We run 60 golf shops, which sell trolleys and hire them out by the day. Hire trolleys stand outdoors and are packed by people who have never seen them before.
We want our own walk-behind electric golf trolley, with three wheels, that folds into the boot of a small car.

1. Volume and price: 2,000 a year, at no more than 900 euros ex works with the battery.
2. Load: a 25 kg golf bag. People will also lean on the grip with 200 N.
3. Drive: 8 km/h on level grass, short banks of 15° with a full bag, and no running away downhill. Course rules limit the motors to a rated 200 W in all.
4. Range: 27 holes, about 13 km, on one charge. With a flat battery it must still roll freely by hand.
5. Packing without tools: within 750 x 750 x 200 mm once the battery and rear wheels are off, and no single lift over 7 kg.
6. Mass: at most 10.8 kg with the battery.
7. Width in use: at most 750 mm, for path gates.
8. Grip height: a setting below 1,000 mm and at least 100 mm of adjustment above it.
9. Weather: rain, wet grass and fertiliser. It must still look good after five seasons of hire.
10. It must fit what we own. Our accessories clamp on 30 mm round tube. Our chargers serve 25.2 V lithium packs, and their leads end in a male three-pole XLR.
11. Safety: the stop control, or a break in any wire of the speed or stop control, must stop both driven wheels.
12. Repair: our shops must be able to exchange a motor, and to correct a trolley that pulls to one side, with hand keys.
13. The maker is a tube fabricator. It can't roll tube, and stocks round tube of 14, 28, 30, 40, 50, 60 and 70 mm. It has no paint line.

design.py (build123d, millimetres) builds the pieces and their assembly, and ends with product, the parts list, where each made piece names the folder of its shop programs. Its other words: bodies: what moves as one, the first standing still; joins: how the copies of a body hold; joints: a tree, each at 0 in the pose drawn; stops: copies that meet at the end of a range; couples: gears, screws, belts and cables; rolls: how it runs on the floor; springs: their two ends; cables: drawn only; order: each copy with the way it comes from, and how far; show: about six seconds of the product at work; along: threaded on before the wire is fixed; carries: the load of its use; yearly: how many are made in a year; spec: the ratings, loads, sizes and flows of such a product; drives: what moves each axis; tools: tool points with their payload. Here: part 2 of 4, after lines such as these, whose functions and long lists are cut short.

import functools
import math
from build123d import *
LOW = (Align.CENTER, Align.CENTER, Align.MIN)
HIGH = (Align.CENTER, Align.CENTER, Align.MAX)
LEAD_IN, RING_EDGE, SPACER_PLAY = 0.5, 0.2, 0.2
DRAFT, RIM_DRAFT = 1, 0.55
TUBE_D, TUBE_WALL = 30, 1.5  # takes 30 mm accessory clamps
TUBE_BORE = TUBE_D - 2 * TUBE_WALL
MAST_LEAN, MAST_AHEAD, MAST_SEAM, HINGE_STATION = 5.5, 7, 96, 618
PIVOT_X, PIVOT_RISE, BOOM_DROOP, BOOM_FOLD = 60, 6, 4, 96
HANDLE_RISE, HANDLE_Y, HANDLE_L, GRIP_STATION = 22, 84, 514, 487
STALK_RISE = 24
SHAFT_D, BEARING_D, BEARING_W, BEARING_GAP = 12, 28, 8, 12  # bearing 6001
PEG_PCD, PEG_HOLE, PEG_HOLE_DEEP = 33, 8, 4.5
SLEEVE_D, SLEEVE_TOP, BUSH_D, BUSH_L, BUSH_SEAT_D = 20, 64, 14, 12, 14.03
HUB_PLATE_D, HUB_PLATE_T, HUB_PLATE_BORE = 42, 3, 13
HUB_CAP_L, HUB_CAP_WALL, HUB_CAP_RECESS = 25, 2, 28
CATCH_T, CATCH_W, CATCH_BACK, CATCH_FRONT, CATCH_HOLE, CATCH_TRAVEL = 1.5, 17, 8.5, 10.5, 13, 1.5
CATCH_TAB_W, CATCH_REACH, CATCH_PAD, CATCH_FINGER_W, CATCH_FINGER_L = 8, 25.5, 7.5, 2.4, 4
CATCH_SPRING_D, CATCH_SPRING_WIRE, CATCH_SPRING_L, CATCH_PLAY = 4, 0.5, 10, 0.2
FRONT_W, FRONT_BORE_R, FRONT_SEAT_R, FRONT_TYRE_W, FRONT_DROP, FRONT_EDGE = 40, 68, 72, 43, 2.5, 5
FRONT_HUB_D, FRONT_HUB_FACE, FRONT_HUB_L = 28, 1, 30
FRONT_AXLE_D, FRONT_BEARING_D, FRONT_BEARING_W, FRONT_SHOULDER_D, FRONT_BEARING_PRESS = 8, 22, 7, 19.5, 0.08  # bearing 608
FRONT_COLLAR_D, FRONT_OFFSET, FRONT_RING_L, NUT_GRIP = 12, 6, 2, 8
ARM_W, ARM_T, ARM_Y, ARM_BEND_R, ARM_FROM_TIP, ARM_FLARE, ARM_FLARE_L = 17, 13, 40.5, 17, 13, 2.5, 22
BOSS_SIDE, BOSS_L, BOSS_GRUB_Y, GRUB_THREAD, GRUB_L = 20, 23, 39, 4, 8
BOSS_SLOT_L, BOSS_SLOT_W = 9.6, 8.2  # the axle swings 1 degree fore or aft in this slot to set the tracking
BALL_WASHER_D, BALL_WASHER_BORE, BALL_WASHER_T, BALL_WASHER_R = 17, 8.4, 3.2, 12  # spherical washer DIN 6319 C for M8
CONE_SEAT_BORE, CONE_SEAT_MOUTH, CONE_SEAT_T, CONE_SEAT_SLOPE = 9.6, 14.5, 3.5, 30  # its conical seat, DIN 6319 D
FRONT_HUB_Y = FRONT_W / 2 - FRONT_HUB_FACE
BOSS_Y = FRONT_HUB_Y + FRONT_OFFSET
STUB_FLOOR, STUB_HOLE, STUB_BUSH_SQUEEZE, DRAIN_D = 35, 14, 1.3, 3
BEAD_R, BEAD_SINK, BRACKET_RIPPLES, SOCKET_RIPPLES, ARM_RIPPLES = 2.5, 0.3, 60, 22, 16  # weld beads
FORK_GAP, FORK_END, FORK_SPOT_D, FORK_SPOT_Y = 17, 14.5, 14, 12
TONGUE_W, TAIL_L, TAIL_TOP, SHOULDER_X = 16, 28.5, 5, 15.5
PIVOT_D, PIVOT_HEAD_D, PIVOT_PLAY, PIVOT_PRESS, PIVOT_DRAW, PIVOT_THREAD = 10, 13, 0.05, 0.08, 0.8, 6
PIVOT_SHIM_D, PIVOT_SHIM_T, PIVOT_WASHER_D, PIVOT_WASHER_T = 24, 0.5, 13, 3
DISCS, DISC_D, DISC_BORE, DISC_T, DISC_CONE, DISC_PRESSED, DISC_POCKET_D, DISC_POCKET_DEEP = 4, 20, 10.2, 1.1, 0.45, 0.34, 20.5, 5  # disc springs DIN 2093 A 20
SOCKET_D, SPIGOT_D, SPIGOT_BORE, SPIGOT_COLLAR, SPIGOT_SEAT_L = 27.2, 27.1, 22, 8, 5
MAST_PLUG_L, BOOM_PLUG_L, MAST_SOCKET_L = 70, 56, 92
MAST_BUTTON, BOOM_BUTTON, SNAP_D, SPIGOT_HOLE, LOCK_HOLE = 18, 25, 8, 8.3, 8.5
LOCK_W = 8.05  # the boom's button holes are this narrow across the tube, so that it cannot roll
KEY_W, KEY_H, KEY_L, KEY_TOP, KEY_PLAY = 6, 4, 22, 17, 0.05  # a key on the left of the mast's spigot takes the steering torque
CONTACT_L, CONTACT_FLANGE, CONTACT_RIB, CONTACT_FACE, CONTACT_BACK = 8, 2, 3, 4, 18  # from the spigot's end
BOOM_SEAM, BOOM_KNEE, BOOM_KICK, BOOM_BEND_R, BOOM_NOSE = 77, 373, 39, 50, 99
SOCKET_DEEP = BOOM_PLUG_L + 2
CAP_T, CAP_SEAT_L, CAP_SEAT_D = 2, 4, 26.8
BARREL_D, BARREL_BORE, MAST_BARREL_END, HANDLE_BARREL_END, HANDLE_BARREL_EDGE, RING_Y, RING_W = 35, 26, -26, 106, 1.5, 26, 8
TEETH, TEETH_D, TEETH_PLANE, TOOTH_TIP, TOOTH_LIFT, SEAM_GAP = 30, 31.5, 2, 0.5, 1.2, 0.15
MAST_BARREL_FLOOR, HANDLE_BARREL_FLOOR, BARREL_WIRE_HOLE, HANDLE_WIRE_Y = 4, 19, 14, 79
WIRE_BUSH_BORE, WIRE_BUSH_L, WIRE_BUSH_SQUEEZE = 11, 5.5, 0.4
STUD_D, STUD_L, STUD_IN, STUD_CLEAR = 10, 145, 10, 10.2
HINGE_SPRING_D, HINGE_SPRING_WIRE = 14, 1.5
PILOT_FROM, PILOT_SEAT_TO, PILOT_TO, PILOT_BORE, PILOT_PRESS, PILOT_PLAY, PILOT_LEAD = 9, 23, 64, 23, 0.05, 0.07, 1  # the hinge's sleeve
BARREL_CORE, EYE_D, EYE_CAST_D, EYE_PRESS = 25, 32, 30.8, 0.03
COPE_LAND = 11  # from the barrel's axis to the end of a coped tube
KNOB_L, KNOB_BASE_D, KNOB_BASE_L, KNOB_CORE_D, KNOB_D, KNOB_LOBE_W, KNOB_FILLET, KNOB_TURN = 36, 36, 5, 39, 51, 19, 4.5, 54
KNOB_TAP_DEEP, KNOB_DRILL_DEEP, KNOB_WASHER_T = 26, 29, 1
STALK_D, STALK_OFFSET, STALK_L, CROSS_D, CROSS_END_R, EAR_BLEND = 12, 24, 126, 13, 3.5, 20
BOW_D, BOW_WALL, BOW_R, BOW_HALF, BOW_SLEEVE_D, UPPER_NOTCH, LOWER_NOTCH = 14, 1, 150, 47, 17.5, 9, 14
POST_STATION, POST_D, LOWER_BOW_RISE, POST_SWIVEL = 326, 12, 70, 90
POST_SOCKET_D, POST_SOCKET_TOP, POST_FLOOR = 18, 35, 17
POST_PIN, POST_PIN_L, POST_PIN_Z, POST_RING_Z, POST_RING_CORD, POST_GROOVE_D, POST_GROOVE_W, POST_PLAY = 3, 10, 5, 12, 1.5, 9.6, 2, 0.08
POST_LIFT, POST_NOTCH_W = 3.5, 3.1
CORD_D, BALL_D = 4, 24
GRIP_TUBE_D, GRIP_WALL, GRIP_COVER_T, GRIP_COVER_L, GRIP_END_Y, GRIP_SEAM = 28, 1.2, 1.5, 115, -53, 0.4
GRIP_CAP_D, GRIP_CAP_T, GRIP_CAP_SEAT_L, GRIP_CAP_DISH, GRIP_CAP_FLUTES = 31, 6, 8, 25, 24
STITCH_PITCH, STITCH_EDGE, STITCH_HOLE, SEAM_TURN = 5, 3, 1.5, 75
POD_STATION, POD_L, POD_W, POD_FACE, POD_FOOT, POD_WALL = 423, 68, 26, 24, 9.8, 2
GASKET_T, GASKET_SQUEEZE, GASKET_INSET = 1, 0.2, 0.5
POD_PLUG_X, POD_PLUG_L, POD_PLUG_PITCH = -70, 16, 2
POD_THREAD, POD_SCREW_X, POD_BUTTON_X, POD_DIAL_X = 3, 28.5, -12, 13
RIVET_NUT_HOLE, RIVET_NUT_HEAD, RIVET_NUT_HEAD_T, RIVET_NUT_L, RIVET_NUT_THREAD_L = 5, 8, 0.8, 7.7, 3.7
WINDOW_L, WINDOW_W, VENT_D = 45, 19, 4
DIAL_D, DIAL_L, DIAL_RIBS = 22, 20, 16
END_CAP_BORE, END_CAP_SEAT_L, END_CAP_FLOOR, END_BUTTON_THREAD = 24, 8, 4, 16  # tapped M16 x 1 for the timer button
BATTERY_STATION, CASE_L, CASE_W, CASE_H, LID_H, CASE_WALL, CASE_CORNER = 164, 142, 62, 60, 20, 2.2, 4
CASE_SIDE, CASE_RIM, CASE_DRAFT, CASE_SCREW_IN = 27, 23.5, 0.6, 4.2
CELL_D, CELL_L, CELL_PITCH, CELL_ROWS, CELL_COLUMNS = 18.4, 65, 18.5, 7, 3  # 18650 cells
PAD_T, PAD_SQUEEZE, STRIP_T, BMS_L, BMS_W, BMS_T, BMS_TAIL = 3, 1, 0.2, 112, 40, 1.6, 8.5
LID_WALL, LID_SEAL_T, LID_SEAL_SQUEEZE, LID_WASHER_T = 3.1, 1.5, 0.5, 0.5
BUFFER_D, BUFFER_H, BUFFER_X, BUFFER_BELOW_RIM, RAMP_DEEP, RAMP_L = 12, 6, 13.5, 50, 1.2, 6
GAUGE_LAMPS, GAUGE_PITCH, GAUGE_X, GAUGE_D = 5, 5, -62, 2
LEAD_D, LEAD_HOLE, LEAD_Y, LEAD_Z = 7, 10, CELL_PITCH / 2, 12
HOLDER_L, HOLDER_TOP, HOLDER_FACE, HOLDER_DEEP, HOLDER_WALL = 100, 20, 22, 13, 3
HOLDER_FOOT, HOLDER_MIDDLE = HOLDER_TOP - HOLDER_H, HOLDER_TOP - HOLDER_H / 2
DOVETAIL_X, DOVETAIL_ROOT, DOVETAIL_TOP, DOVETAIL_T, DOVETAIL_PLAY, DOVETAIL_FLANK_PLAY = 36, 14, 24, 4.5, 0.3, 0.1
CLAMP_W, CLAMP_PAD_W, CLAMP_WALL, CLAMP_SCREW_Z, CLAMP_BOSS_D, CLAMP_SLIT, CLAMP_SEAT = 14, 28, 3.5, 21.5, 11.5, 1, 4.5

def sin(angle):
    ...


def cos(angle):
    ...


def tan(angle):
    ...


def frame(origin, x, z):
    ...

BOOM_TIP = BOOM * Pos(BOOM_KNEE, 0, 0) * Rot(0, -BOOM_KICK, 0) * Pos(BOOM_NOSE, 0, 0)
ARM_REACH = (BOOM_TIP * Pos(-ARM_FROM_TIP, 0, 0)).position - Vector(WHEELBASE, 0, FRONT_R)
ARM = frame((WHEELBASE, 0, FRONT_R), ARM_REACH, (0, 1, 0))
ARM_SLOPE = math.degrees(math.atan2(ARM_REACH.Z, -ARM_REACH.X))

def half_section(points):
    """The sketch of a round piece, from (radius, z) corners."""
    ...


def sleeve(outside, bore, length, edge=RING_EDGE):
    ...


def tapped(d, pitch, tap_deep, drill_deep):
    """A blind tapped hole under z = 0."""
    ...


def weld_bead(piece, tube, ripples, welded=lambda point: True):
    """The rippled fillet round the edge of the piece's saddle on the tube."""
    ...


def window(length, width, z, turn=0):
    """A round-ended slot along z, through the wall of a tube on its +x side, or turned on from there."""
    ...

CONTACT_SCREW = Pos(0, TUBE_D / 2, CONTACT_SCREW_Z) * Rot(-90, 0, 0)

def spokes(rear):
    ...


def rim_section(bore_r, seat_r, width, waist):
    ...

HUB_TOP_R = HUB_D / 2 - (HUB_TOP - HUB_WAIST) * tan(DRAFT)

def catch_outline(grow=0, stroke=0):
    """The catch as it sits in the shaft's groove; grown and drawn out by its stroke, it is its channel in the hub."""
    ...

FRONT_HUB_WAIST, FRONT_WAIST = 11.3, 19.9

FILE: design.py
FRONT_SEAT_D, FRONT_MOULDED_SEAT_D = FRONT_BEARING_D - FRONT_BEARING_PRESS, 21.2


@functools.cache
def make_front_rim(bored=True):
    slope, top, seat, shoulder = tan(DRAFT), FRONT_HUB_FACE + FRONT_HUB_L, (FRONT_SEAT_D if bored else FRONT_MOULDED_SEAT_D) / 2, FRONT_SHOULDER_D / 2
    with BuildPart() as rim:
        revolve(half_section(rim_section(FRONT_BORE_R, FRONT_SEAT_R, FRONT_W, FRONT_WAIST)), Axis.Z)
        add(spokes(False))
        revolve(half_section([(0, FRONT_HUB_FACE), (FRONT_HUB_D / 2 - (FRONT_HUB_WAIST - FRONT_HUB_FACE) * slope, FRONT_HUB_FACE), (FRONT_HUB_D / 2, FRONT_HUB_WAIST),
                              (FRONT_HUB_D / 2 - (top - FRONT_HUB_WAIST) * slope, top), (0, top)]), Axis.Z)
        revolve(half_section([(0, FRONT_HUB_FACE), (seat + LEAD_IN, FRONT_HUB_FACE), (seat, FRONT_HUB_FACE + LEAD_IN), (seat, FRONT_HUB_FACE + FRONT_BEARING_W),
                              (shoulder + 0.3, FRONT_HUB_FACE + FRONT_BEARING_W), (shoulder, top - FRONT_BEARING_W), (seat, top - FRONT_BEARING_W), (seat, top - LEAD_IN),
                              (seat + LEAD_IN, top), (0, top)]), Axis.Z, mode=Mode.SUBTRACT)
    return rim.part


def hub_plate_outline():
    with BuildSketch() as sketch:
        Circle(HUB_PLATE_D / 2)
        Circle(HUB_PLATE_BORE / 2, mode=Mode.SUBTRACT)
        with PolarLocations(PEG_PCD / 2, 4, 45):
            Circle(2.1, mode=Mode.SUBTRACT)
        with Locations((-CATCH_BACK - CATCH_SPRING_L / 2, 0)):
            Rectangle(CATCH_SPRING_L, CATCH_SPRING_D + 0.4, mode=Mode.SUBTRACT)  # the catch spring lies in this window
    return sketch.sketch


def make_hub_plate():
    with BuildPart() as plate:
        extrude(hub_plate_outline(), amount=HUB_PLATE_T)
    return plate.part


def catch_blade():
    with BuildSketch() as sketch:
        add(catch_outline())
        with Locations((-CATCH_BACK, 0)):
            Rectangle(2 * CATCH_FINGER_L, CATCH_FINGER_W)
        with Locations((CATCH_TRAVEL, 0)):
            Circle(CATCH_HOLE / 2, mode=Mode.SUBTRACT)
    return sketch.sketch


def make_wheel_catch():
    with BuildPart() as catch:
        extrude(catch_blade(), amount=CATCH_T)
        with BuildSketch(Plane.XZ):
            with Locations((CATCH_REACH - 2 * CATCH_T, 2 * CATCH_T)):
                Circle(2 * CATCH_T)
                Circle(CATCH_T, mode=Mode.SUBTRACT)
                Rectangle(2 * CATCH_T, 2 * CATCH_T, align=(Align.MIN, Align.MAX), mode=Mode.INTERSECT)
            with Locations((CATCH_REACH, 2 * CATCH_T)):
                Rectangle(CATCH_T, CATCH_PAD - 2 * CATCH_T, align=(Align.MAX, Align.MIN))  # thumb pad
        extrude(amount=CATCH_TAB_W / 2, both=True)
    return catch.part


def make_catch_spring():
    return sleeve(CATCH_SPRING_D, CATCH_SPRING_D - 2 * CATCH_SPRING_WIRE, CATCH_SPRING_L, 0)


def make_hub_cap():
    slope = tan(DRAFT)
    with BuildPart() as cap:
        Cone(HUB_TOP_R, HUB_TOP_R - HUB_CAP_L * slope, HUB_CAP_L, align=LOW)
        fillet(cap.edges().group_by(Axis.Z)[-1], 1.2)
        Cone(HUB_TOP_R - HUB_CAP_WALL, HUB_TOP_R - HUB_CAP_WALL - (HUB_CAP_L - 2.5) * slope, HUB_CAP_L - 2.5, align=LOW, mode=Mode.SUBTRACT)
        with Locations((0, 0, HUB_CAP_L)):
            Cone(HUB_CAP_RECESS / 2 - 0.4, HUB_CAP_RECESS / 2, 0.8, align=HIGH, mode=Mode.SUBTRACT)  # seat of the badge
    return cap.part


def make_wheel_bush():
    return sleeve(BUSH_D, SHAFT_D, BUSH_L)


# The front axle is drawn from the middle of the trolley, to the left. It is clamped between two spherical washers: the right one sits in a cone in the boss,
# the left one in a loose conical seat that slides on the boss. So the nut holds it at the angle that the grub screws have set, and does not pull it square.
BALL_WASHER_CENTRE = math.sqrt(BALL_WASHER_R**2 - BALL_WASHER_BORE**2 / 4) - BALL_WASHER_T  # behind its flat face
BALL_WASHER_PROUD = BALL_WASHER_R / cos(CONE_SEAT_SLOPE) - CONE_SEAT_MOUTH / 2 * tan(CONE_SEAT_SLOPE) - BALL_WASHER_CENTRE  # out of its seat
FRONT_COLLAR_Y, FRONT_NUT_Y = BOSS_Y - BALL_WASHER_PROUD, BOSS_Y + BOSS_L + CONE_SEAT_T + BALL_WASHER_PROUD
FRONT_AXLE_RIGHT, FRONT_AXLE_LEFT = FRONT_HUB_Y - FRONT_HUB_L - FRONT_RING_L - NUT_GRIP, FRONT_NUT_Y + NUT_GRIP
FRONT_AXLE_OUTSIDE = [(FRONT_AXLE_D / 2 - 0.9, FRONT_AXLE_RIGHT), (FRONT_AXLE_D / 2, FRONT_AXLE_RIGHT + 0.9), (FRONT_AXLE_D / 2, FRONT_HUB_Y), (FRONT_COLLAR_D / 2, FRONT_HUB_Y),
                      (FRONT_COLLAR_D / 2, FRONT_COLLAR_Y), (FRONT_AXLE_D / 2, FRONT_COLLAR_Y), (FRONT_AXLE_D / 2, FRONT_AXLE_LEFT - 0.9), (FRONT_AXLE_D / 2 - 0.9, FRONT_AXLE_LEFT)]
FRONT_THREAD_L = 10


def make_front_axle():
    with BuildPart() as axle:
        revolve(half_section([(0, FRONT_AXLE_RIGHT), *FRONT_AXLE_OUTSIDE, (0, FRONT_AXLE_LEFT)]), Axis.Z)
    return axle.part


def make_ball_washer():
    with BuildPart() as washer:
        add(sleeve(BALL_WASHER_D, BALL_WASHER_BORE, BALL_WASHER_T + 1, 0))
        with Locations((0, 0, -BALL_WASHER_CENTRE)):
            Sphere(BALL_WASHER_R, mode=Mode.INTERSECT)
    return washer.part


def cone_seat():
    """The room for a spherical washer, over z = 0."""
    with BuildPart() as seat:
        Cone(CONE_SEAT_MOUTH / 2, 0, CONE_SEAT_MOUTH / 2 * tan(CONE_SEAT_SLOPE), align=LOW)
    return seat.part


def make_axle_washer():
    with BuildPart() as washer:
        add(sleeve(BALL_WASHER_D, CONE_SEAT_BORE, CONE_SEAT_T, 0))
        add(cone_seat(), mode=Mode.SUBTRACT)
    return washer.part


def make_front_spacer():
    return sleeve(FRONT_COLLAR_D, FRONT_AXLE_D + SPACER_PLAY, FRONT_HUB_L - 2 * FRONT_BEARING_W)


def make_front_ring():
    return sleeve(FRONT_COLLAR_D, FRONT_AXLE_D + SPACER_PLAY, FRONT_RING_L)


BOSS_TURN = BOOM_DROOP - ARM_SLOPE  # the boss stands square to the boom
BOSS_STOCK, GRUB_END = 0.4, FRONT_AXLE_D / 2 + GRUB_L
GRUBS = [Pos(0, 0, BOSS_GRUB_Y) * Rot(0, 0, BOSS_TURN + turn) * Rot(0, 90, 0) * Pos(0, 0, GRUB_END) for turn in (0, 180)]


def arm_saddle():
    """The boom's nose, as it lies to the wheel arm."""
    return ARM.inverse() * BOOM_TIP * Rot(0, 90, 0) * Cylinder(TUBE_D / 2, 4 * TUBE_D, mode=Mode.PRIVATE)


@functools.cache
def make_wheel_arm(machined=True):
    reach = ARM_REACH.length
    across = lambda x, y=ARM_Y: Plane((x, 0, y), x_dir=(0, 1, 0), z_dir=(1, 0, 0))
    with BuildPart() as arm:
        with BuildLine(Plane.XZ) as path:
            FilletPolyline((ARM_FLARE_L, ARM_Y), (reach, ARM_Y), (reach, 0), radius=ARM_BEND_R)
        with BuildSketch(across(ARM_FLARE_L)):
            SlotOverall(ARM_W, ARM_T)
        sweep(path=path.line)
        for x, grow in ((0, 1), (ARM_FLARE_L / 2, 0.35), (ARM_FLARE_L, 0)):
            with BuildSketch(across(x, ARM_Y - grow * ARM_FLARE / 2)):
                SlotOverall(ARM_W + grow * ARM_FLARE, ARM_T + grow * ARM_FLARE)
        loft()  # blends into the boss
        with BuildSketch(Plane.XY.offset(BOSS_Y)):
            RectangleRounded(BOSS_SIDE, BOSS_SIDE, 2.5, rotation=BOSS_TURN)
        extrude(amount=BOSS_L + (0 if machined else BOSS_STOCK))
        add(arm_saddle(), mode=Mode.SUBTRACT)
        with BuildSketch(Plane.XY.offset(BOSS_Y)):
            SlotOverall(BOSS_SLOT_L, BOSS_SLOT_W, rotation=BOSS_TURN)
        extrude(amount=BOSS_L + BOSS_STOCK, mode=Mode.SUBTRACT)
        with Locations((0, 0, BOSS_Y)):
            add(cone_seat(), mode=Mode.SUBTRACT)
        if machined:
            with Locations(*GRUBS):
                Cylinder(GRUB_THREAD / 2, 2 * GRUB_END, mode=Mode.SUBTRACT)
    return arm.part


def make_arm_weld():
    return weld_bead(make_wheel_arm(), arm_saddle(), ARM_RIPPLES)


# ---------------------------------------------------------------- Boom


SOCKET_CAST_BORE, SOCKET_LEAD_IN, FLANK_STOCK = 25.5, 0.4, 0.6


def make_knuckle(machined=True):
    with BuildPart() as knuckle:
        with Locations(Pos(-TAIL_L, 0, 0) * Rot(0, 90, 0)):
            Cylinder(TUBE_D / 2, TAIL_L + BOOM_SEAM + (0 if machined else 1), align=LOW)
        with Locations(*[(SHOULDER_X, side * ((TONGUE_W + TUBE_D) / 2 + stock), 0) for side, stock in ((1, 0), (-1, 0 if machined else FLANK_STOCK))]):
            Box(2 * TUBE_D, TUBE_D, 2 * TUBE_D, align=(Align.MAX, Align.CENTER, Align.CENTER), mode=Mode.SUBTRACT)
        with BuildSketch(Plane.XZ):
            with Locations((-1, TAIL_TOP)):
                Rectangle(2 * TUBE_D, TUBE_D, align=(Align.MAX, Align.MIN))
            Circle(TUBE_D / 2 - 0.3, mode=Mode.SUBTRACT)
        extrude(amount=TUBE_D, both=True, mode=Mode.SUBTRACT)  # leaves the tail that bears under the bracket
        with Locations(Pos(BOOM_SEAM - SOCKET_DEEP + (0 if machined else 0.7), 0, 0) * Rot(0, 90, 0)):
            Cylinder((SOCKET_D if machined else SOCKET_CAST_BORE) / 2, BOOM_SEAM, align=LOW, mode=Mode.SUBTRACT)
        if machined:
            with Locations(Pos(BOOM_SEAM, 0, 0) * Rot(0, 90, 0)):
                Cone(SOCKET_D / 2, SOCKET_D / 2 + SOCKET_LEAD_IN, SOCKET_LEAD_IN, align=HIGH, mode=Mode.SUBTRACT)
            Cylinder(PIVOT_D / 2, TUBE_D, rotation=(90, 0, 0), mode=Mode.SUBTRACT)
            with Locations((0, TONGUE_W / 2, 0)):
                Cylinder(DISC_POCKET_D / 2, 2 * DISC_POCKET_DEEP, rotation=(90, 0, 0), mode=Mode.SUBTRACT)
            with Locations(Rot(0, 90, 0)):
                add([window(LOCK_HOLE, LOCK_W, BOOM_SEAM - BOOM_BUTTON, turn) for turn in (180, 270)], mode=Mode.SUBTRACT)  # the button's two places: in use, and turned flat
    return knuckle.part


# The right screw draws the pin's head against four nested disc springs in the tongue, and these press it on the bronze shim and the right cheek with 6 kN.
# That friction, about 17 N m, holds the boom open or folded, and the springs' 0.34 mm of travel takes up the wear.
# A straight knurl fixes the head in the left cheek, so the springs turn on the hardened pin and no torque reaches the screw
PIVOT_LEFT, PIVOT_RIGHT = FORK_SPOT_Y + PIVOT_WASHER_T, PIVOT_DRAW - FORK_SPOT_Y
DISC_Y = TONGUE_W / 2 - DISC_POCKET_DEEP
PIVOT_HEAD_Y = DISC_Y + DISCS * DISC_T + DISC_CONE - DISC_PRESSED
PIVOT_SHANK_R, PIVOT_HEAD_R = (PIVOT_D - PIVOT_PLAY) / 2, (PIVOT_HEAD_D + PIVOT_PRESS) / 2
PIVOT_OUTSIDE = [(PIVOT_SHANK_R - LEAD_IN, PIVOT_RIGHT), (PIVOT_SHANK_R, PIVOT_RIGHT + LEAD_IN), (PIVOT_SHANK_R, PIVOT_HEAD_Y), (PIVOT_HEAD_R - LEAD_IN, PIVOT_HEAD_Y),
                 (PIVOT_HEAD_R, PIVOT_HEAD_Y + LEAD_IN), (PIVOT_HEAD_R, PIVOT_LEFT - LEAD_IN), (PIVOT_HEAD_R - LEAD_IN, PIVOT_LEFT)]


def make_disc_spring():
    cone = DISC_CONE - DISC_PRESSED  # as fitted
    with BuildPart() as disc:
        revolve(half_section([(DISC_D / 2, 0), (DISC_D / 2, DISC_T), (DISC_BORE / 2, DISC_T + cone), (DISC_BORE / 2, cone)]), Axis.Z)
    return disc.part


def make_pivot_pin():
    with BuildPart() as pin:
        revolve(half_section([(PIVOT_THREAD / 2, PIVOT_RIGHT), *PIVOT_OUTSIDE, (PIVOT_THREAD / 2, PIVOT_LEFT)]), Axis.Z)  # tapped right through
    return pin.part


def make_pivot_shim():
    return sleeve(PIVOT_SHIM_D, PIVOT_D + 0.4, PIVOT_SHIM_T, 0)


def make_pivot_washer():
    return sleeve(PIVOT_WASHER_D, PIVOT_THREAD + 0.6, PIVOT_WASHER_T, 0)


BOOM_START = BOOM_SEAM + SPIGOT_COLLAR


def make_boom_tube():
    nose = BOOM_NOSE - CAP_T
    with BuildPart() as tube:
        with BuildLine(Plane.XZ) as path:
            FilletPolyline((BOOM_START, 0), (BOOM_KNEE, 0), (BOOM_KNEE + nose * cos(BOOM_KICK), nose * sin(BOOM_KICK)), radius=BOOM_BEND_R)
        with BuildSketch(Plane.YZ.offset(BOOM_START)):
            Circle(TUBE_D / 2)
            Circle(TUBE_BORE / 2, mode=Mode.SUBTRACT)
        sweep(path=path.line)
    return tube.part

def cap_outline(seat_l):
    return [(CAP_SEAT_D / 2 - LEAD_IN, -seat_l), (CAP_SEAT_D / 2, LEAD_IN - seat_l), (CAP_SEAT_D / 2, 0), (TUBE_D / 2, 0), (TUBE_D / 2, CAP_T - 0.8), (TUBE_D / 2 - 0.8, CAP_T)]


def make_boom_cap():
    with BuildPart() as cap:
        revolve(half_section([(0, -CAP_SEAT_L), *cap_outline(CAP_SEAT_L), (0, CAP_T)]), Axis.Z)
    return cap.part


# ---------------------------------------------------------------- Bag bows

POST_SOCKET_FOOT = math.sqrt(TUBE_D**2 - POST_SOCKET_D**2) / 2 + 0.5
POST_SLOT_W, POST_SLOT_Z = POST_PIN + 0.2, POST_FLOOR + POST_PIN_Z + POST_LIFT
POST_SLOT_FLOOR = POST_D / 2 * cos(POST_SWIVEL / 2 + math.degrees(math.asin(POST_PIN / POST_D)))
POST_SOCKET_OUTSIDE = [(POST_SOCKET_D / 2, POST_SOCKET_FOOT), (POST_SOCKET_D / 2, POST_SOCKET_TOP - 2), (POST_SOCKET_D / 2 - 1.5, POST_SOCKET_TOP)]
POST_SOCKET_INSIDE = [(POST_D / 2 + LEAD_IN, POST_SOCKET_TOP), (POST_D / 2, POST_SOCKET_TOP - 1), (POST_D / 2, POST_FLOOR)]


@functools.cache
def make_post_socket():
    with BuildPart() as socket:
        revolve(half_section([(0, POST_SOCKET_FOOT), *POST_SOCKET_OUTSIDE, *POST_SOCKET_INSIDE, (0, POST_FLOOR)]), Axis.Z)
        Cylinder(TUBE_D / 2, TUBE_D, rotation=(0, 90, 0), mode=Mode.SUBTRACT)
        with Locations(Rot(0, 0, POST_SWIVEL / 2) * Pos(POST_SLOT_FLOOR, 0, POST_SLOT_Z)):
            Box(POST_SOCKET_D, POST_SOCKET_D, POST_SLOT_W, align=(Align.MIN, Align.CENTER, Align.CENTER), mode=Mode.SUBTRACT)  # the post's pin makes its quarter turn here
        add(window(POST_LIFT + POST_NOTCH_W, POST_NOTCH_W, POST_SLOT_Z - POST_LIFT / 2), mode=Mode.SUBTRACT)  # and drops into this notch, where the bag's weight keeps it
    return socket.part


def make_socket_weld():
    return weld_bead(make_post_socket(), Cylinder(TUBE_D / 2, TUBE_D, rotation=(0, 90, 0)), SOCKET_RIPPLES)


POST_BOW_Z = LOWER_BOW_RISE - POST_FLOOR
POST_L = POST_BOW_Z - 4
POST_OUTSIDE = [((POST_D - POST_PLAY) / 2 - LEAD_IN, 0), ((POST_D - POST_PLAY) / 2, LEAD_IN), ((POST_D - POST_PLAY) / 2, POST_L)]


def make_bow_post():
    with BuildPart() as post:
        revolve(half_section([(0, 0), *POST_OUTSIDE, (0, POST_L)]), Axis.Z)
        with Locations((0, 0, POST_RING_Z - POST_GROOVE_W / 2)):
            add(sleeve(POST_SOCKET_D, POST_GROOVE_D, POST_GROOVE_W, 0), mode=Mode.SUBTRACT)
        with Locations((0, 0, POST_BOW_Z)):
            Cylinder(BOW_D / 2, TUBE_D, rotation=(90, 0, 0), mode=Mode.SUBTRACT)
        with Locations((0, 0, POST_PIN_Z)):
            Cylinder(POST_PIN / 2, TUBE_D, rotation=(0, 90, 0), mode=Mode.SUBTRACT)
    return post.part


def bow_arc(outside, bore, start, sweep_angle):
    """A length of the bow, which opens toward +x and has its middle at the origin."""
    with BuildPart() as arc:
        with BuildSketch(Plane(Pos(BOW_R, 0, 0) * Rot(0, 0, start) * Pos(-BOW_R, 0, 0) * Plane.XZ.location)):
            Circle(outside / 2)
            Circle(bore / 2, mode=Mode.SUBTRACT)
        revolve(axis=Axis((BOW_R, 0, 0), (0, 0, 1)), revolution_arc=sweep_angle)
    return arc.part


def make_bow_tube():
    return bow_arc(BOW_D, BOW_D - 2 * BOW_WALL, -BOW_HALF, 2 * BOW_HALF)


def bow_sleeve(side, toward, notch):
    """Half a bow's rubber hose, cut back on the side where its post or stalk leaves."""
    with BuildPart() as hose:
        add(bow_arc(BOW_SLEEVE_D, BOW_D, 0.1 if side > 0 else -BOW_HALF, BOW_HALF - 0.1))
        with Locations(Rot(0, toward, 0)):
            Cylinder(notch, TUBE_D, align=HIGH, mode=Mode.SUBTRACT)
    return hose.part


@functools.cache
def hirth_grooves():
    """V grooves under z = 0 whose roots and flanks run to the axis, so that two such faces mesh all along their teeth."""
    slope, near, far, top = tan(90 / TEETH), BARREL_BORE / 2 - 1, TEETH_D / 2 + 1, TOOTH_TIP + 0.05
    corners = lambda r: [(r, 0, -r * slope), (r, top + r * slope, top), (r, -top - r * slope, top)]
    with BuildPart() as groove:
        add(ConvexPolyhedron(corners(near) + corners(far)))
    with BuildPart() as grooves:
        with PolarLocations(0, TEETH):
            add(groove.part)
    return grooves.part


TOOTH_RING_D, TOOTH_RING_FACE = EYE_D + EYE_PRESS, RING_W / 2 - TEETH_PLANE - 0.03
TOOTH_RING_END = TOOTH_RING_FACE + TOOTH_TIP


def make_tooth_ring():
    """Toothed on both faces, and pressed into the bow arm's eye with a knurl."""
    with BuildPart() as ring:
        Cylinder(TOOTH_RING_D / 2, 2 * TOOTH_RING_END)
        chamfer(ring.edges().filter_by(GeomType.CIRCLE), RING_EDGE)
        Cylinder(BARREL_BORE / 2, RING_W, mode=Mode.SUBTRACT)
        with Locations(*[Rot(turn, 0, 0) * Pos(0, 0, TOOTH_RING_FACE) for turn in (0, 180)]):
            add(hirth_grooves(), mode=Mode.SUBTRACT)
    return ring.part


@functools.cache
def make_bow_arm(machined=True):
    """The eye that covers the teeth, about z, with the ear, cross bar and stalk that carry the upper bow."""
    half = RING_W / 2 - SEAM_GAP
    with BuildPart() as arm:
        with BuildSketch() as eye:
            Circle(BARREL_D / 2)
            Rectangle(CROSS_D - 1, BARREL_D, align=(Align.CENTER, Align.MIN))
            fillet(eye.vertices().filter_by_position(Axis.Y, BARREL_D / 4, BARREL_D / 2), EAR_BLEND)  # the ear's blended foot spreads the bow's moment round the eye
            split(bisect_by=Plane.XZ.offset(-STALK_OFFSET))
            Circle((EYE_D if machined else EYE_CAST_D) / 2, mode=Mode.SUBTRACT)
        extrude(amount=half, both=True)
        with Locations((0, STALK_OFFSET + 0.5, -half)):
            Cylinder(CROSS_D / 2, half + RING_Y + CROSS_D / 2, align=LOW)
        fillet(arm.edges().group_by(Axis.Z)[-1], CROSS_END_R)
        with Locations(Pos(0, STALK_OFFSET, RING_Y) * Rot(0, 90, 0)):
            Cylinder(STALK_D / 2 - 0.1, STALK_L - 4, align=LOW)
        with Locations((STALK_L, STALK_OFFSET, RING_Y)):
            Cylinder(BOW_D / 2, TUBE_D, mode=Mode.SUBTRACT)
    return arm.part


# ---------------------------------------------------------------- Mast, hinge and handle

# A barrel is drawn from its closed end toward its teeth, with its tube toward +x.
MAST_BARREL_L, HANDLE_BARREL_L = RING_Y - RING_W / 2 - MAST_BARREL_END, HANDLE_BARREL_END - RING_Y - RING_W / 2
TOOTH_ANGLE = 360 / TEETH
MAST_TOOTH_PHASE = (270 + MAST_LEAN - STALK_RISE - TOOTH_ANGLE / 2) % TOOTH_ANGLE
HANDLE_TOOTH_PHASE = (STALK_RISE + TOOTH_ANGLE / 2 - 180 + HANDLE_RISE) % TOOTH_ANGLE


def barrel_outline(length, edge):
    return [(BARREL_D / 2 - edge, 0), (BARREL_D / 2, edge), (BARREL_D / 2, length - 0.3), (BARREL_D / 2 - 0.3, length), (TEETH_D / 2, length), (TEETH_D / 2, length + TEETH_PLANE + TOOTH_TIP)]


MAST_BARREL_SEAT, HANDLE_BARREL_SEAT = PILOT_FROM - MAST_BARREL_END, HANDLE_BARREL_END - PILOT_TO - 2  # where the bores for the sleeve end


def barrel(length, edge, floor, seat, phase, wire_z):
    top = length + TEETH_PLANE + TOOTH_TIP
    with BuildPart() as part:
        revolve(half_section([(0, 0), *barrel_outline(length, edge), (BARREL_BORE / 2, top), (BARREL_BORE / 2, seat), (BARREL_CORE / 2, seat), (BARREL_CORE / 2, floor), (0, floor)]), Axis.Z)
        with Locations(Pos(0, 0, length + TEETH_PLANE) * Rot(0, 0, phase)):
            add(hirth_grooves(), mode=Mode.SUBTRACT)
        with Locations(Pos(0, 0, wire_z) * Rot(0, 90, 0)):
            Cylinder(BARREL_WIRE_HOLE / 2, BARREL_D, align=LOW, mode=Mode.SUBTRACT)
    return part.part


def make_mast_barrel():
    with BuildPart() as part:
        add(barrel(MAST_BARREL_L, LEAD_IN, MAST_BARREL_FLOOR, MAST_BARREL_SEAT, MAST_TOOTH_PHASE, -MAST_BARREL_END))
        Cylinder(STUD_CLEAR / 2, MAST_BARREL_FLOOR, align=LOW, mode=Mode.SUBTRACT)
    return part.part


STUD_TAP_DEEP, STUD_DRILL_DEEP = STUD_IN + 2.5, STUD_IN + 5


def make_handle_barrel():
    with BuildPart() as part:
        add(barrel(HANDLE_BARREL_L, HANDLE_BARREL_EDGE, HANDLE_BARREL_FLOOR, HANDLE_BARREL_SEAT, HANDLE_TOOTH_PHASE, HANDLE_BARREL_END - HANDLE_WIRE_Y))
        with Locations((0, 0, HANDLE_BARREL_FLOOR)):
            add(tapped(STUD_D, 1.5, STUD_TAP_DEEP, STUD_DRILL_DEEP), mode=Mode.SUBTRACT)
    return part.part


# The sleeve is pressed into the mast's barrel. Tooth ring and handle turn and slide on it however far the knob is undone, and the control cores run inside it.
PILOT_SEAT_R, PILOT_R = (BARREL_BORE + PILOT_PRESS) / 2, (BARREL_BORE - PILOT_PLAY) / 2
PILOT_OUTSIDE = [(PILOT_SEAT_R - RING_EDGE, PILOT_FROM), (PILOT_SEAT_R, PILOT_FROM + PILOT_LEAD), (PILOT_SEAT_R, PILOT_SEAT_TO - LEAD_IN), (PILOT_R, PILOT_SEAT_TO),
                 (PILOT_R, PILOT_TO - 2 * PILOT_LEAD), (PILOT_R - 0.7, PILOT_TO)]
PILOT_INSIDE = [(PILOT_BORE / 2 + 0.4, PILOT_FROM), (PILOT_BORE / 2, PILOT_FROM + 0.4), (PILOT_BORE / 2, PILOT_TO - 0.4), (PILOT_BORE / 2 + 0.4, PILOT_TO)]


def make_hinge_sleeve():
    with BuildPart() as pilot:
        revolve(half_section(PILOT_OUTSIDE + PILOT_INSIDE[::-1]), Axis.Z)
    return pilot.part


def make_cable_bush(hole, bore, length=WIRE_BUSH_L):
    return sleeve(hole + WIRE_BUSH_SQUEEZE, bore, length, 0.3)


HINGE_SPRING_L = HANDLE_BARREL_END - HANDLE_BARREL_FLOOR - MAST_BARREL_END - MAST_BARREL_FLOOR


def make_hinge_spring():
    return sleeve(HINGE_SPRING_D, HINGE_SPRING_D - 2 * HINGE_SPRING_WIRE, HINGE_SPRING_L, 0)


KNOB_OUTSIDE = [(KNOB_BASE_D / 2 - LEAD_IN, 0), (KNOB_BASE_D / 2, LEAD_IN), (KNOB_BASE_D / 2, KNOB_BASE_L), (KNOB_D / 2 - 3, KNOB_L / 2), (KNOB_D / 2, KNOB_L - 4), (KNOB_D / 2, KNOB_L - 0.8), (KNOB_D / 2 - 0.8, KNOB_L)]


def make_knob_washer():
    return sleeve(BARREL_D - 1, STUD_D + 0.5, KNOB_WASHER_T, 0)


def knob_outline():
    with BuildSketch() as sketch:
        Circle(KNOB_CORE_D / 2)
        with PolarLocations(0, 3, -90):
            Rectangle(KNOB_D, KNOB_LOBE_W, align=(Align.MIN, Align.CENTER))
        fillet(sketch.vertices().filter_by(lambda v: math.hypot(v.X, v.Y) < KNOB_D / 2), KNOB_FILLET)
    return sketch.sketch


def make_star_knob():
    with BuildPart() as knob:
        revolve(half_section([(0, 0), *KNOB_OUTSIDE, (0, KNOB_L)]), Axis.Z)
        extrude(knob_outline(), amount=KNOB_L, mode=Mode.INTERSECT)
        with Locations(Rot(180, 0, 0)):
            add(tapped(STUD_D, 1.5, KNOB_TAP_DEEP, KNOB_DRILL_DEEP), mode=Mode.SUBTRACT)
    return knob.part


MAST_L = HINGE_STATION - MAST_SEAM
KEY_NOTCH = (2 * (KEY_TOP + LEAD_IN), KEY_W + KEY_PLAY, 0)
MAST_HOLES = [(Pos(0, 0, MAST_PLUG_L) * CONTACT_SCREW, 3.1), (Pos(0, TUBE_D / 2, MAST_PLUG_L + CONTACT_BACK + 0.8) * Rot(-90, 0, 0), DRAIN_D)]  # for the contact socket's screw, and a drain over it


def make_mast_tube():
    with BuildPart() as tube:
        add(sleeve(TUBE_D, TUBE_BORE, MAST_L - COPE_LAND, 0))
        with Locations((0, 0, MAST_L)):
            Cylinder(BARREL_D / 2, BARREL_D, rotation=(90, 0, 0), mode=Mode.SUBTRACT)
        with Locations(Pos(0, 0, MAST_BUTTON) * Rot(0, 90, 0)):
            Cylinder(LOCK_HOLE / 2, TUBE_D, align=LOW, mode=Mode.SUBTRACT)
        Cylinder(SOCKET_D / 2, MAST_SOCKET_L, align=LOW, mode=Mode.SUBTRACT)  # honed
        add(window(*KEY_NOTCH, 90), mode=Mode.SUBTRACT)
        for place, d in MAST_HOLES:
            with Locations(place):
                Cylinder(d / 2, 4 * TUBE_WALL, mode=Mode.SUBTRACT)
    return tube.part


POD = frame((0, 0, POD_STATION), (0, 0, 1), (0, -1, 0))


def make_handle_tube():
    with BuildPart() as tube:
        with Locations((0, 0, COPE_LAND)):
            add(sleeve(TUBE_D, TUBE_BORE, HANDLE_L - CAP_T - COPE_LAND, 0))
        Cylinder(BARREL_D / 2, BARREL_D, rotation=(90, 0, 0), mode=Mode.SUBTRACT)
        with BuildSketch(Plane(POD)):
            SlotOverall(WINDOW_L, WINDOW_W)
            with Locations((POD_SCREW_X, 0), (-POD_SCREW_X, 0)):
                Circle(RIVET_NUT_HOLE / 2)
            with Locations((GRIP_STATION - POD_STATION, 0)):
                Circle(VENT_D / 2)  # vents the grip tube
        extrude(amount=TUBE_D, mode=Mode.SUBTRACT)
    return tube.part


def make_handle_cap():
    with BuildPart() as cap:
        revolve(half_section([(END_CAP_BORE / 2, -END_CAP_SEAT_L), *cap_outline(END_CAP_SEAT_L), (END_BUTTON_THREAD / 2, CAP_T), (END_BUTTON_THREAD / 2, -END_CAP_FLOOR), (END_CAP_BORE / 2, -END_CAP_FLOOR)]), Axis.Z)
    return cap.part


# The grip is drawn from the handle tube's axis, to the right.
GRIP_L, GRIP_FOOT, GRIP_BORE = HANDLE_Y - GRIP_END_Y, 8, GRIP_TUBE_D - 2 * GRIP_WALL


def make_grip_tube():
    with BuildPart() as tube:
        with Locations((0, 0, GRIP_FOOT)):
            add(sleeve(GRIP_TUBE_D, GRIP_BORE, GRIP_L - GRIP_FOOT, 0))
        Cylinder(TUBE_D / 2, BARREL_D, rotation=(0, 90, 0), mode=Mode.SUBTRACT)
    return tube.part


COVER_MID_R = (GRIP_TUBE_D + GRIP_COVER_T) / 2
COVER_GAP = math.degrees(GRIP_SEAM / COVER_MID_R)
STITCHES = [STITCH_PITCH * (k + 0.5) for k in range(GRIP_COVER_L // STITCH_PITCH)]
STITCH_ANGLE = COVER_GAP / 2 + math.degrees(STITCH_EDGE / COVER_MID_R)


def make_grip_cover():
    with BuildPart() as cover:
        with BuildSketch(Plane(Rot(0, 0, COVER_GAP / 2) * Plane.XZ.location)):
            with Locations((GRIP_TUBE_D / 2, 0)):
                Rectangle(GRIP_COVER_T, GRIP_COVER_L, align=(Align.MIN, Align.MIN))
        revolve(axis=Axis.Z, revolution_arc=360 - COVER_GAP)
        with Locations(*[Rot(0, 0, side * STITCH_ANGLE) * Pos(COVER_MID_R, 0, z) * Rot(0, 90, 0) for z in STITCHES for side in (1, -1)]):
            Cylinder(STITCH_HOLE / 2, 3 * GRIP_COVER_T, mode=Mode.SUBTRACT)
    return cover.part


def make_grip_stitching():
    outside = GRIP_TUBE_D / 2 + GRIP_COVER_T
    across = outside * sin(STITCH_ANGLE)
    with BuildPart() as thread:
        with Locations(*[(outside + 0.45, 0, z) for z in STITCHES]):
            Box(0.8, 2 * across + 0.8, 0.9)
        with Locations(*[Rot(0, 0, side * STITCH_ANGLE) * Pos(outside, 0, z) for z in STITCHES for side in (1, -1)]):
            Box(2, 0.8, 0.8)
        with Locations((outside - 0.1, 0, GRIP_COVER_L / 2)):
            Box(0.6, GRIP_SEAM - 0.05, GRIP_COVER_L - 4)
    return thread.part


GRIP_CAP_SEAT_D, GRIP_CAP_DISH_Z, GRIP_SCREW_HEAD, GRIP_SCREW_HOLE = GRIP_BORE - 0.2, GRIP_CAP_T - 0.8, 9, 4.5
FLUTE_NEAR, FLUTE_FAR, FLUTE_DEEP = 6, 11.5, 0.5
GRIP_CAP_OUTSIDE = [(GRIP_CAP_SEAT_D / 2 - LEAD_IN, -GRIP_CAP_SEAT_L), (GRIP_CAP_SEAT_D / 2, LEAD_IN - GRIP_CAP_SEAT_L), (GRIP_CAP_SEAT_D / 2, 0), (GRIP_CAP_D / 2, 0),
                    (GRIP_CAP_D / 2, GRIP_CAP_T - 1), (GRIP_CAP_D / 2 - 1, GRIP_CAP_T)]
GRIP_CAP_INSIDE = [(GRIP_CAP_DISH / 2 + 0.8, GRIP_CAP_T), (GRIP_CAP_DISH / 2, GRIP_CAP_DISH_Z), (GRIP_SCREW_HEAD / 2, GRIP_CAP_DISH_Z),
                   (GRIP_SCREW_HOLE / 2, GRIP_CAP_DISH_Z - (GRIP_SCREW_HEAD - GRIP_SCREW_HOLE) / 2), (GRIP_SCREW_HOLE / 2, -GRIP_CAP_SEAT_L)]


def make_grip_cap():
    with BuildPart() as flute:
        with BuildSketch(Plane.XY.offset(GRIP_CAP_DISH_Z)):
            with Locations(((FLUTE_NEAR + FLUTE_FAR) / 2, 0)):
                SlotCenterToCenter(FLUTE_FAR - FLUTE_NEAR, 2 * FLUTE_DEEP)
        extrude(amount=0.04 - FLUTE_DEEP, taper=45)
    with BuildPart() as cap:
        revolve(half_section(GRIP_CAP_OUTSIDE + GRIP_CAP_INSIDE), Axis.Z)
        with PolarLocations(0, GRIP_CAP_FLUTES):
            add(flute.part, mode=Mode.SUBTRACT)
    return cap.part


def make_star_nut():
    with BuildPart() as nut:
        with BuildSketch(Plane.XY.offset(2), Plane.XY.offset(8)):
            Circle(GRIP_BORE / 2)
            with PolarLocations(GRIP_BORE / 2, 6):
                Rectangle(10, 3, mode=Mode.SUBTRACT)
        extrude(amount=0.8)
        Cylinder(4.5, 11, align=LOW)
        Cylinder(2, 11, align=LOW, mode=Mode.SUBTRACT)
    return nut.part


def make_rivet_nut():
    end = RIVET_NUT_HEAD_T - RIVET_NUT_L  # its length when set; the collar that folds out behind the wall is left off
    with BuildPart() as nut:
        revolve(half_section([(POD_THREAD / 2, end), (2.05, end), (2.45, end + 0.4), (2.45, 0), (RIVET_NUT_HEAD / 2, 0), (RIVET_NUT_HEAD / 2, RIVET_NUT_HEAD_T), (1.85, RIVET_NUT_HEAD_T),
                              (1.85, end + RIVET_NUT_THREAD_L), (POD_THREAD / 2, end + RIVET_NUT_THREAD_L)]), Axis.Z)
    return nut.part


POT_TAB, POD_SADDLE_R = 5.5, TUBE_D / 2 + GASKET_T - GASKET_SQUEEZE


def make_control_pod():
    with BuildPart() as pod:
        with BuildSketch(Plane.XY.offset(POD_FOOT)):
            SlotOverall(POD_L, POD_W)
        extrude(amount=POD_FACE - POD_FOOT, taper=1.5)
        fillet(pod.edges().group_by(Axis.Z)[-1], 1.2)
        with BuildSketch(Plane.XY.offset(POD_FOOT)):
            SlotOverall(POD_L - 2 * POD_WALL, POD_W - 2 * POD_WALL)
        extrude(amount=POD_FACE - POD_WALL - POD_FOOT, taper=1.5, mode=Mode.SUBTRACT)
        with Locations((POD_SCREW_X, 0, POD_FOOT), (-POD_SCREW_X, 0, POD_FOOT)):
            Cone(3.5, 3.7, POD_FACE - POD_WALL - POD_FOOT, align=LOW)
        Cylinder(POD_SADDLE_R, 2 * POD_L, rotation=(0, 90, 0), mode=Mode.SUBTRACT)
        with Locations((POD_SCREW_X, 0, 0), (-POD_SCREW_X, 0, 0)):
            Cylinder(RIVET_NUT_HEAD / 2 + 0.2, TUBE_D / 2 + RIVET_NUT_HEAD_T, align=LOW, mode=Mode.SUBTRACT)  # the bosses stand on the rivet nuts
        with Locations((POD_SCREW_X, 0, POD_FACE), (-POD_SCREW_X, 0, POD_FACE)):
            CounterSinkHole(1.6, 3.41, POD_WALL, counter_sink_angle=90)
            with Locations((0, 0, -POD_WALL)):
                Cone(1.75, 1.6, POD_FACE - POD_WALL - POD_FOOT, align=HIGH, mode=Mode.SUBTRACT)
        with BuildSketch(Plane.XY.offset(POD_FACE)):
            with Locations((POD_BUTTON_X, 0)):
                Circle(6.1)
            with Locations((POD_DIAL_X, 0)):
                Circle(3.65)
        extrude(amount=-POD_WALL, mode=Mode.SUBTRACT)
        with Locations((POD_DIAL_X, -POT_TAB, POD_FACE - POD_WALL)):
            Cylinder(1, 1, align=LOW, mode=Mode.SUBTRACT)  # blind, for the potentiometer's locating peg
    return pod.part


def make_pod_gasket():
    with BuildPart() as gasket:
        with BuildSketch():
            SlotOverall(POD_L - 2 * GASKET_INSET, POD_W - 2 * GASKET_INSET)
            SlotOverall(WINDOW_L, WINDOW_W, mode=Mode.SUBTRACT)
            with Locations((POD_SCREW_X, 0), (-POD_SCREW_X, 0)):
                Circle(RIVET_NUT_HEAD / 2 + 0.1, mode=Mode.SUBTRACT)
        extrude(amount=POD_FACE)
        Cylinder(TUBE_D / 2 + GASKET_T, 2 * POD_L, rotation=(0, 90, 0), mode=Mode.INTERSECT)
        Cylinder(TUBE_D / 2, 2 * POD_L, rotation=(0, 90, 0), mode=Mode.SUBTRACT)
    return gasket.part


def make_pod_plug():
    """A six-way plug in its socket, through which the pod and the timer button come off the control cores."""
    with BuildPart() as plug:
        Box(POD_PLUG_L, 7 * POD_PLUG_PITCH, 5)
        with Locations((0, 0, 2.5)):
            Box(POD_PLUG_L / 2, 4, 1.5, align=LOW)  # key and latch
    return plug.part


POT_SHAFT_L, POT_SIDE, POT_DEEP, POT_LUGS, POT_LUG_Y, POT_LUG_L = 20, 12.5, 8, (-4, 0, 4), -4, 4


def make_potentiometer():
    with BuildPart() as body:
        Box(POT_SIDE, POT_SIDE, POT_DEEP, align=HIGH)
        fillet(body.edges().filter_by(Axis.Z), 1)
        with Locations(*[(x, POT_LUG_Y, -POT_DEEP) for x in POT_LUGS]):
            Box(1.8, 0.5, POT_LUG_L, align=HIGH)  # lugs at the back, 13 mm from the stop button's nut
        Cylinder(3.5, 7, align=LOW)
        with Locations((POT_TAB, 0, 0)):
            Cylinder(0.9, 0.8, align=LOW)
        with Locations((0, 0, -1.5)):
            Cylinder(3.06, 9, align=LOW, mode=Mode.SUBTRACT)
    return body.part


def make_potentiometer_shaft():
    with BuildPart() as shaft:
        with Locations((0, 0, -1.4)):
            Cylinder(3, POT_SHAFT_L + 1.4, align=LOW)
        chamfer(shaft.edges().sort_by(Axis.Z)[-1], LEAD_IN)
        with Locations((0, 6.5, POT_SHAFT_L)):
            Box(10, 10, 10, align=HIGH, mode=Mode.SUBTRACT)
    return shaft.part


def make_panel_nut(flats, bore, foot, height):
    with BuildPart() as nut:
        with BuildSketch(Plane.XY.offset(foot)):
            RegularPolygon(flats / 2, 6, major_radius=False)
            Circle(bore / 2 + 0.03, mode=Mode.SUBTRACT)
        extrude(amount=height)
    return nut.part


DIAL_GAP = 0.7


def make_dial():
    reach = POT_SHAFT_L - POD_WALL - DIAL_GAP
    with BuildPart() as dial:
        revolve(half_section([(8, 0), (DIAL_D / 2 + 0.7, 0), (DIAL_D / 2 + 0.7, 2.5), (DIAL_D / 2, 3.5), (DIAL_D / 2 - 0.6, DIAL_L - 1.2), (DIAL_D / 2 - 1.8, DIAL_L), (6.5, DIAL_L),
                              (6, DIAL_L - 1), (2, DIAL_L - 1), (1.5, DIAL_L - 0.5), (0, DIAL_L - 0.5), (0, 7.5), (8, 7.5)]), Axis.Z)
        with Locations((0, 0, 4)), PolarLocations(DIAL_D / 2 + 0.2, DIAL_RIBS):
            Cylinder(1.3, DIAL_L, align=LOW, mode=Mode.SUBTRACT)
        with BuildSketch():
            Circle(3)
            with Locations((0, 4.5)):
                Rectangle(6, 6, mode=Mode.SUBTRACT)
        extrude(amount=reach, mode=Mode.SUBTRACT)
    return dial.part


STOP_BUTTON = dict(barrel=12, head=14, head_h=1.5, button=9, travel=1.5, thread=12, deep=18, tabs=(-2.5, 2.5), tab_l=5)
TIMER_BUTTON = dict(barrel=16, head=18, head_h=2, button=12, travel=2.5, thread=15, deep=26, tabs=(-4, 0, 4), tab_l=7)


def make_push_button(size):
    with BuildPart() as body:
        Cylinder(size["head"] / 2, size["head_h"], align=LOW)
        chamfer(body.edges().sort_by(Axis.Z)[-1], 0.8)
        Cylinder(size["barrel"] / 2, size["thread"], align=HIGH)
        Cylinder(size["barrel"] / 2 - 1, size["deep"], align=HIGH)
        with Locations(*[(x, 0, -size["deep"]) for x in size["tabs"]]):
            Box(0.5, 2.2, size["tab_l"], align=HIGH)
        with Locations((0, 0, size["head_h"] - 2.6 - size["travel"])):
            Cylinder(size["button"] / 2 + 0.1, 9, align=LOW, mode=Mode.SUBTRACT)
    return body.part


def make_push_button_top(size):
    with BuildPart() as top:
        with Locations((0, 0, size["head_h"] - 2.5)):
            Cylinder(size["button"] / 2, 2.8, align=LOW)
        fillet(top.edges().sort_by(Axis.Z)[-1], 0.25)
    return top.part


def make_cord_ball():
    with BuildPart() as ball:
        Sphere(BALL_D / 2)
        with Locations((0, 0, -4)):
            Cylinder(CORD_D + 0.3, BALL_D, align=LOW, mode=Mode.SUBTRACT)
    return ball.part


# ---------------------------------------------------------------- Battery

CASE_SCREWS = [(x * (CASE_L / 2 - CASE_SCREW_IN), y * (CASE_W / 2 - CASE_SCREW_IN)) for x in (1, -1) for y in (1, -1)]
CASE_BOSS_R, CASE_LIP, CASE_LIP_IN, CASE_LIP_H, CASE_LIP_PLAY = 3, 1, 1.05, 1.5, 0.1
LID_GROOVE_DEEP = CASE_LIP_H + LID_SEAL_T - LID_SEAL_SQUEEZE


def dovetail_section(x, z, face, play=0, deep=DOVETAIL_T):
    """One dovetail's outline at height z, from the holder's face; it widens downward, so that it leads the battery on."""
    root = DOVETAIL_ROOT / 2 + (HOLDER_TOP - z) * tan(DRAFT) + play
    top = root + (DOVETAIL_TOP - DOVETAIL_ROOT) / 2 * deep / DOVETAIL_T
    return [(x - root, face), (x - top, face - deep), (x + top, face - deep), (x + root, face)]


def case_outline(inset=0, z=0):
    with BuildSketch(Plane.XY.offset(z)) as sketch:
        RectangleRounded(CASE_L - 2 * inset, CASE_W - 2 * inset, CASE_CORNER - inset + 0.5 * bool(inset))
    return sketch.sketch


def case_lip(play, height):
    """The tongue on the case's rim; with play, its groove in the lid."""
    with BuildPart() as lip:
        extrude(case_outline(CASE_LIP_IN - play), amount=height)
        extrude(case_outline(CASE_LIP_IN + CASE_LIP + play), amount=height, mode=Mode.SUBTRACT)
    return lip.part


def make_lid_seal():
    return case_lip(CASE_LIP_PLAY, LID_SEAL_T)  # a round cord, drawn as it fills the groove


@functools.cache
def make_battery_case():
    """Drawn from the middle of its rim."""
    face, rail_l = CASE_W / 2 + CASE_SIDE - HOLDER_FACE, CASE_RIM - HOLDER_FOOT
    with BuildPart() as case:
        extrude(case_outline(), amount=-CASE_H, taper=CASE_DRAFT)
        fillet(case.edges().group_by(Axis.Z)[0], 1.5)
        with BuildSketch():
            with Locations(*[(side * DOVETAIL_X, face - DOVETAIL_PLAY) for side in (1, -1)]):
                Rectangle(DOVETAIL_TOP + 10, CASE_SIDE - HOLDER_FACE + 2, align=(Align.CENTER, Align.MAX))
        extrude(amount=-rail_l, taper=CASE_DRAFT)  # sockets for the holder's dovetails
        for side in (1, -1):
            for z in (HOLDER_TOP, HOLDER_FOOT - 1):
                with BuildSketch(Plane.XY.offset(z - CASE_RIM)):
                    Polygon(*dovetail_section(side * DOVETAIL_X, z, face, DOVETAIL_FLANK_PLAY, DOVETAIL_T + DOVETAIL_PLAY + (CASE_RIM - z) * tan(CASE_DRAFT)), align=None)
            loft(ruled=True, mode=Mode.SUBTRACT)
        extrude(case_outline(CASE_WALL), amount=CASE_WALL - CASE_H, taper=CASE_DRAFT, mode=Mode.SUBTRACT)
        with Locations(*CASE_SCREWS):
            Cone(CASE_BOSS_R + 0.2, CASE_BOSS_R - 0.4, CASE_H - CASE_WALL + 0.2, align=HIGH)
            Cone(0.8, 0.9, 9, align=HIGH, mode=Mode.SUBTRACT)
        add(case_lip(0, CASE_LIP_H))
    return case.part


LID_SEAT = 3.5  # plastic under each screw's head


def gauge_lamps():
    return [(GAUGE_X, (k - (GAUGE_LAMPS - 1) / 2) * GAUGE_PITCH) for k in range(GAUGE_LAMPS)]

@functools.cache
def make_battery_lid(drilled_for_lead=True):
    with BuildPart() as lid:
        extrude(case_outline(), amount=LID_H, taper=CASE_DRAFT)
        fillet(lid.edges().group_by(Axis.Z)[-1], 1)
        extrude(case_outline(LID_WALL), amount=LID_H - CASE_WALL, taper=CASE_DRAFT, mode=Mode.SUBTRACT)
        with Locations(*CASE_SCREWS):
            Cone(CASE_BOSS_R + 0.4, CASE_BOSS_R + 0.6, LID_H - CASE_WALL + 0.2, align=LOW)
            Cylinder(1.2, LID_H, align=LOW, mode=Mode.SUBTRACT)
            with Locations((0, 0, LID_SEAT)):
                Cone(2.2, 2.4, LID_H - LID_SEAT, align=LOW, mode=Mode.SUBTRACT)
        with BuildSketch(Plane.XY.offset(LID_H - CASE_WALL)):
            with GridLocations(0, BMS_W - 5, 1, 2):
                Rectangle(BMS_L - 8, 1.4)
        extrude(amount=BMS_Z + BMS_T - LID_H + CASE_WALL, taper=DRAFT)  # ribs that press board and cells between the two pads
        add(case_lip(CASE_LIP_PLAY, LID_GROOVE_DEEP), mode=Mode.SUBTRACT)
        with Locations(*[(x, y, LID_H) for x, y in gauge_lamps()]):
            Cylinder(GAUGE_D / 2, CASE_WALL, align=HIGH, mode=Mode.SUBTRACT)
        if drilled_for_lead:
            with Locations((-CASE_L / 2, LEAD_Y, LEAD_Z)):
                Cylinder(LEAD_HOLE / 2, 4 * LID_WALL, rotation=(0, 90, 0), mode=Mode.SUBTRACT)
    return lid.part


def row_x(row):
    return (row - (CELL_ROWS - 1) / 2) * CELL_PITCH


def make_cell_pack():
    """Seven rows of three 18650 cells, every other row upside down, with the nickel strips that put the rows in series."""
    r, strip_w = CELL_D / 2, (CELL_COLUMNS - 1) * CELL_PITCH + 8
    with BuildPart() as cell:
        revolve(half_section([(0, 0), (r - 0.4, 0), (r, 0.5), (r, CELL_L - 1.7), (r - 0.4, CELL_L - 1.2), (3.3, CELL_L - 1.2), (3.3, CELL_L), (0, CELL_L)]), Axis.Z)
    with BuildPart() as pack:
        with Locations(*[Pos(row_x(row), (column - 1) * CELL_PITCH, CELL_L * (row % 2)) * Rot(180 * (row % 2), 0, 0) for row in range(CELL_ROWS) for column in range(CELL_COLUMNS)]):
            add(cell.part)
        with Locations(*[(row_x(row + 0.5), 0, -STRIP_T if row % 2 else CELL_L) for row in range(CELL_ROWS - 1)]):
            Box(CELL_PITCH + 8, strip_w, STRIP_T, align=LOW)
        with Locations((row_x(0), 0, -STRIP_T), (row_x(CELL_ROWS - 1), 0, CELL_L)):
            Box(8, strip_w, STRIP_T, align=LOW)
    return pack.part


PAD_L, PAD_W, PAD_CORNER = 116, 52, 3
CELL_FOOT = CASE_WALL + PAD_T - PAD_SQUEEZE + STRIP_T - CASE_H
BMS_Z = CELL_FOOT + CELL_L + STRIP_T + PAD_T - PAD_SQUEEZE


def make_cell_pad():
    with BuildPart() as pad:
        with BuildSketch():
            RectangleRounded(PAD_L, PAD_W, PAD_CORNER)
        extrude(amount=PAD_T)
    return pad.part


LAMP_H = 0.8


def make_protection_board():
    with BuildPart() as board:
        with Locations((-BMS_TAIL / 2, 0, 0)):
            Box(BMS_L + BMS_TAIL, BMS_W, BMS_T, align=LOW)
        with Locations((20, 0, BMS_T)), GridLocations(12, 14, 4, 2):
            Box(6.5, 9, 2.3, align=LOW)  # charge and discharge switches
        with Locations(*[(x, y, BMS_T) for x, y in gauge_lamps()]):
            Box(1.2, 2, LAMP_H, align=LOW)  # the gauge's lamps
    return board.part


def make_light_pipe():
    """Drawn from the lid's ceiling, to which its flange is glued."""
    with BuildPart() as pipe:
        Cylinder(GAUGE_D / 2 - 0.025, CASE_WALL, align=LOW)
        Cylinder(GAUGE_D / 2 + 0.8, 0.8, align=HIGH)
        Cylinder(GAUGE_D / 2, LID_H - CASE_WALL - BMS_Z - BMS_T - LAMP_H - 1.2, align=HIGH)
    return pipe.part


def make_lead_sleeve():
    """A bend relief that is moulded on the lead and snaps tightly into the lid, from the wall's outer face."""
    bore, wall, neck = LEAD_D / 2, LID_WALL + 0.1, (LEAD_HOLE + WIRE_BUSH_SQUEEZE) / 2
    with BuildPart() as relief:
        revolve(half_section([(bore, -wall - 1.3), (LEAD_HOLE / 2, -wall - 1.3), (LEAD_HOLE / 2 + 0.7, -wall), (neck, -wall), (neck, 0), (LEAD_HOLE / 2 + 1.2, 0),
                              (LEAD_HOLE / 2 + 1.2, 2), (LEAD_HOLE / 2, 2.5), (bore + 0.8, 7), (bore, 7)]), Axis.Z)
    return relief.part


def make_battery_buffer():
    """Squeezed by 0.4 against the foot of the holder, it draws the dovetails tight with about 15 N and keeps the battery from jumping off."""
    with BuildPart() as buffer:
        Cone(BUFFER_D / 2, 4.65, BUFFER_H, align=LOW)
        fillet(buffer.edges().sort_by(Axis.Z)[-1], 1.8)
    return buffer.part


CLAMP_SCREWS = [(0, side * CLAMP_SCREW_Z) for side in (1, -1)]
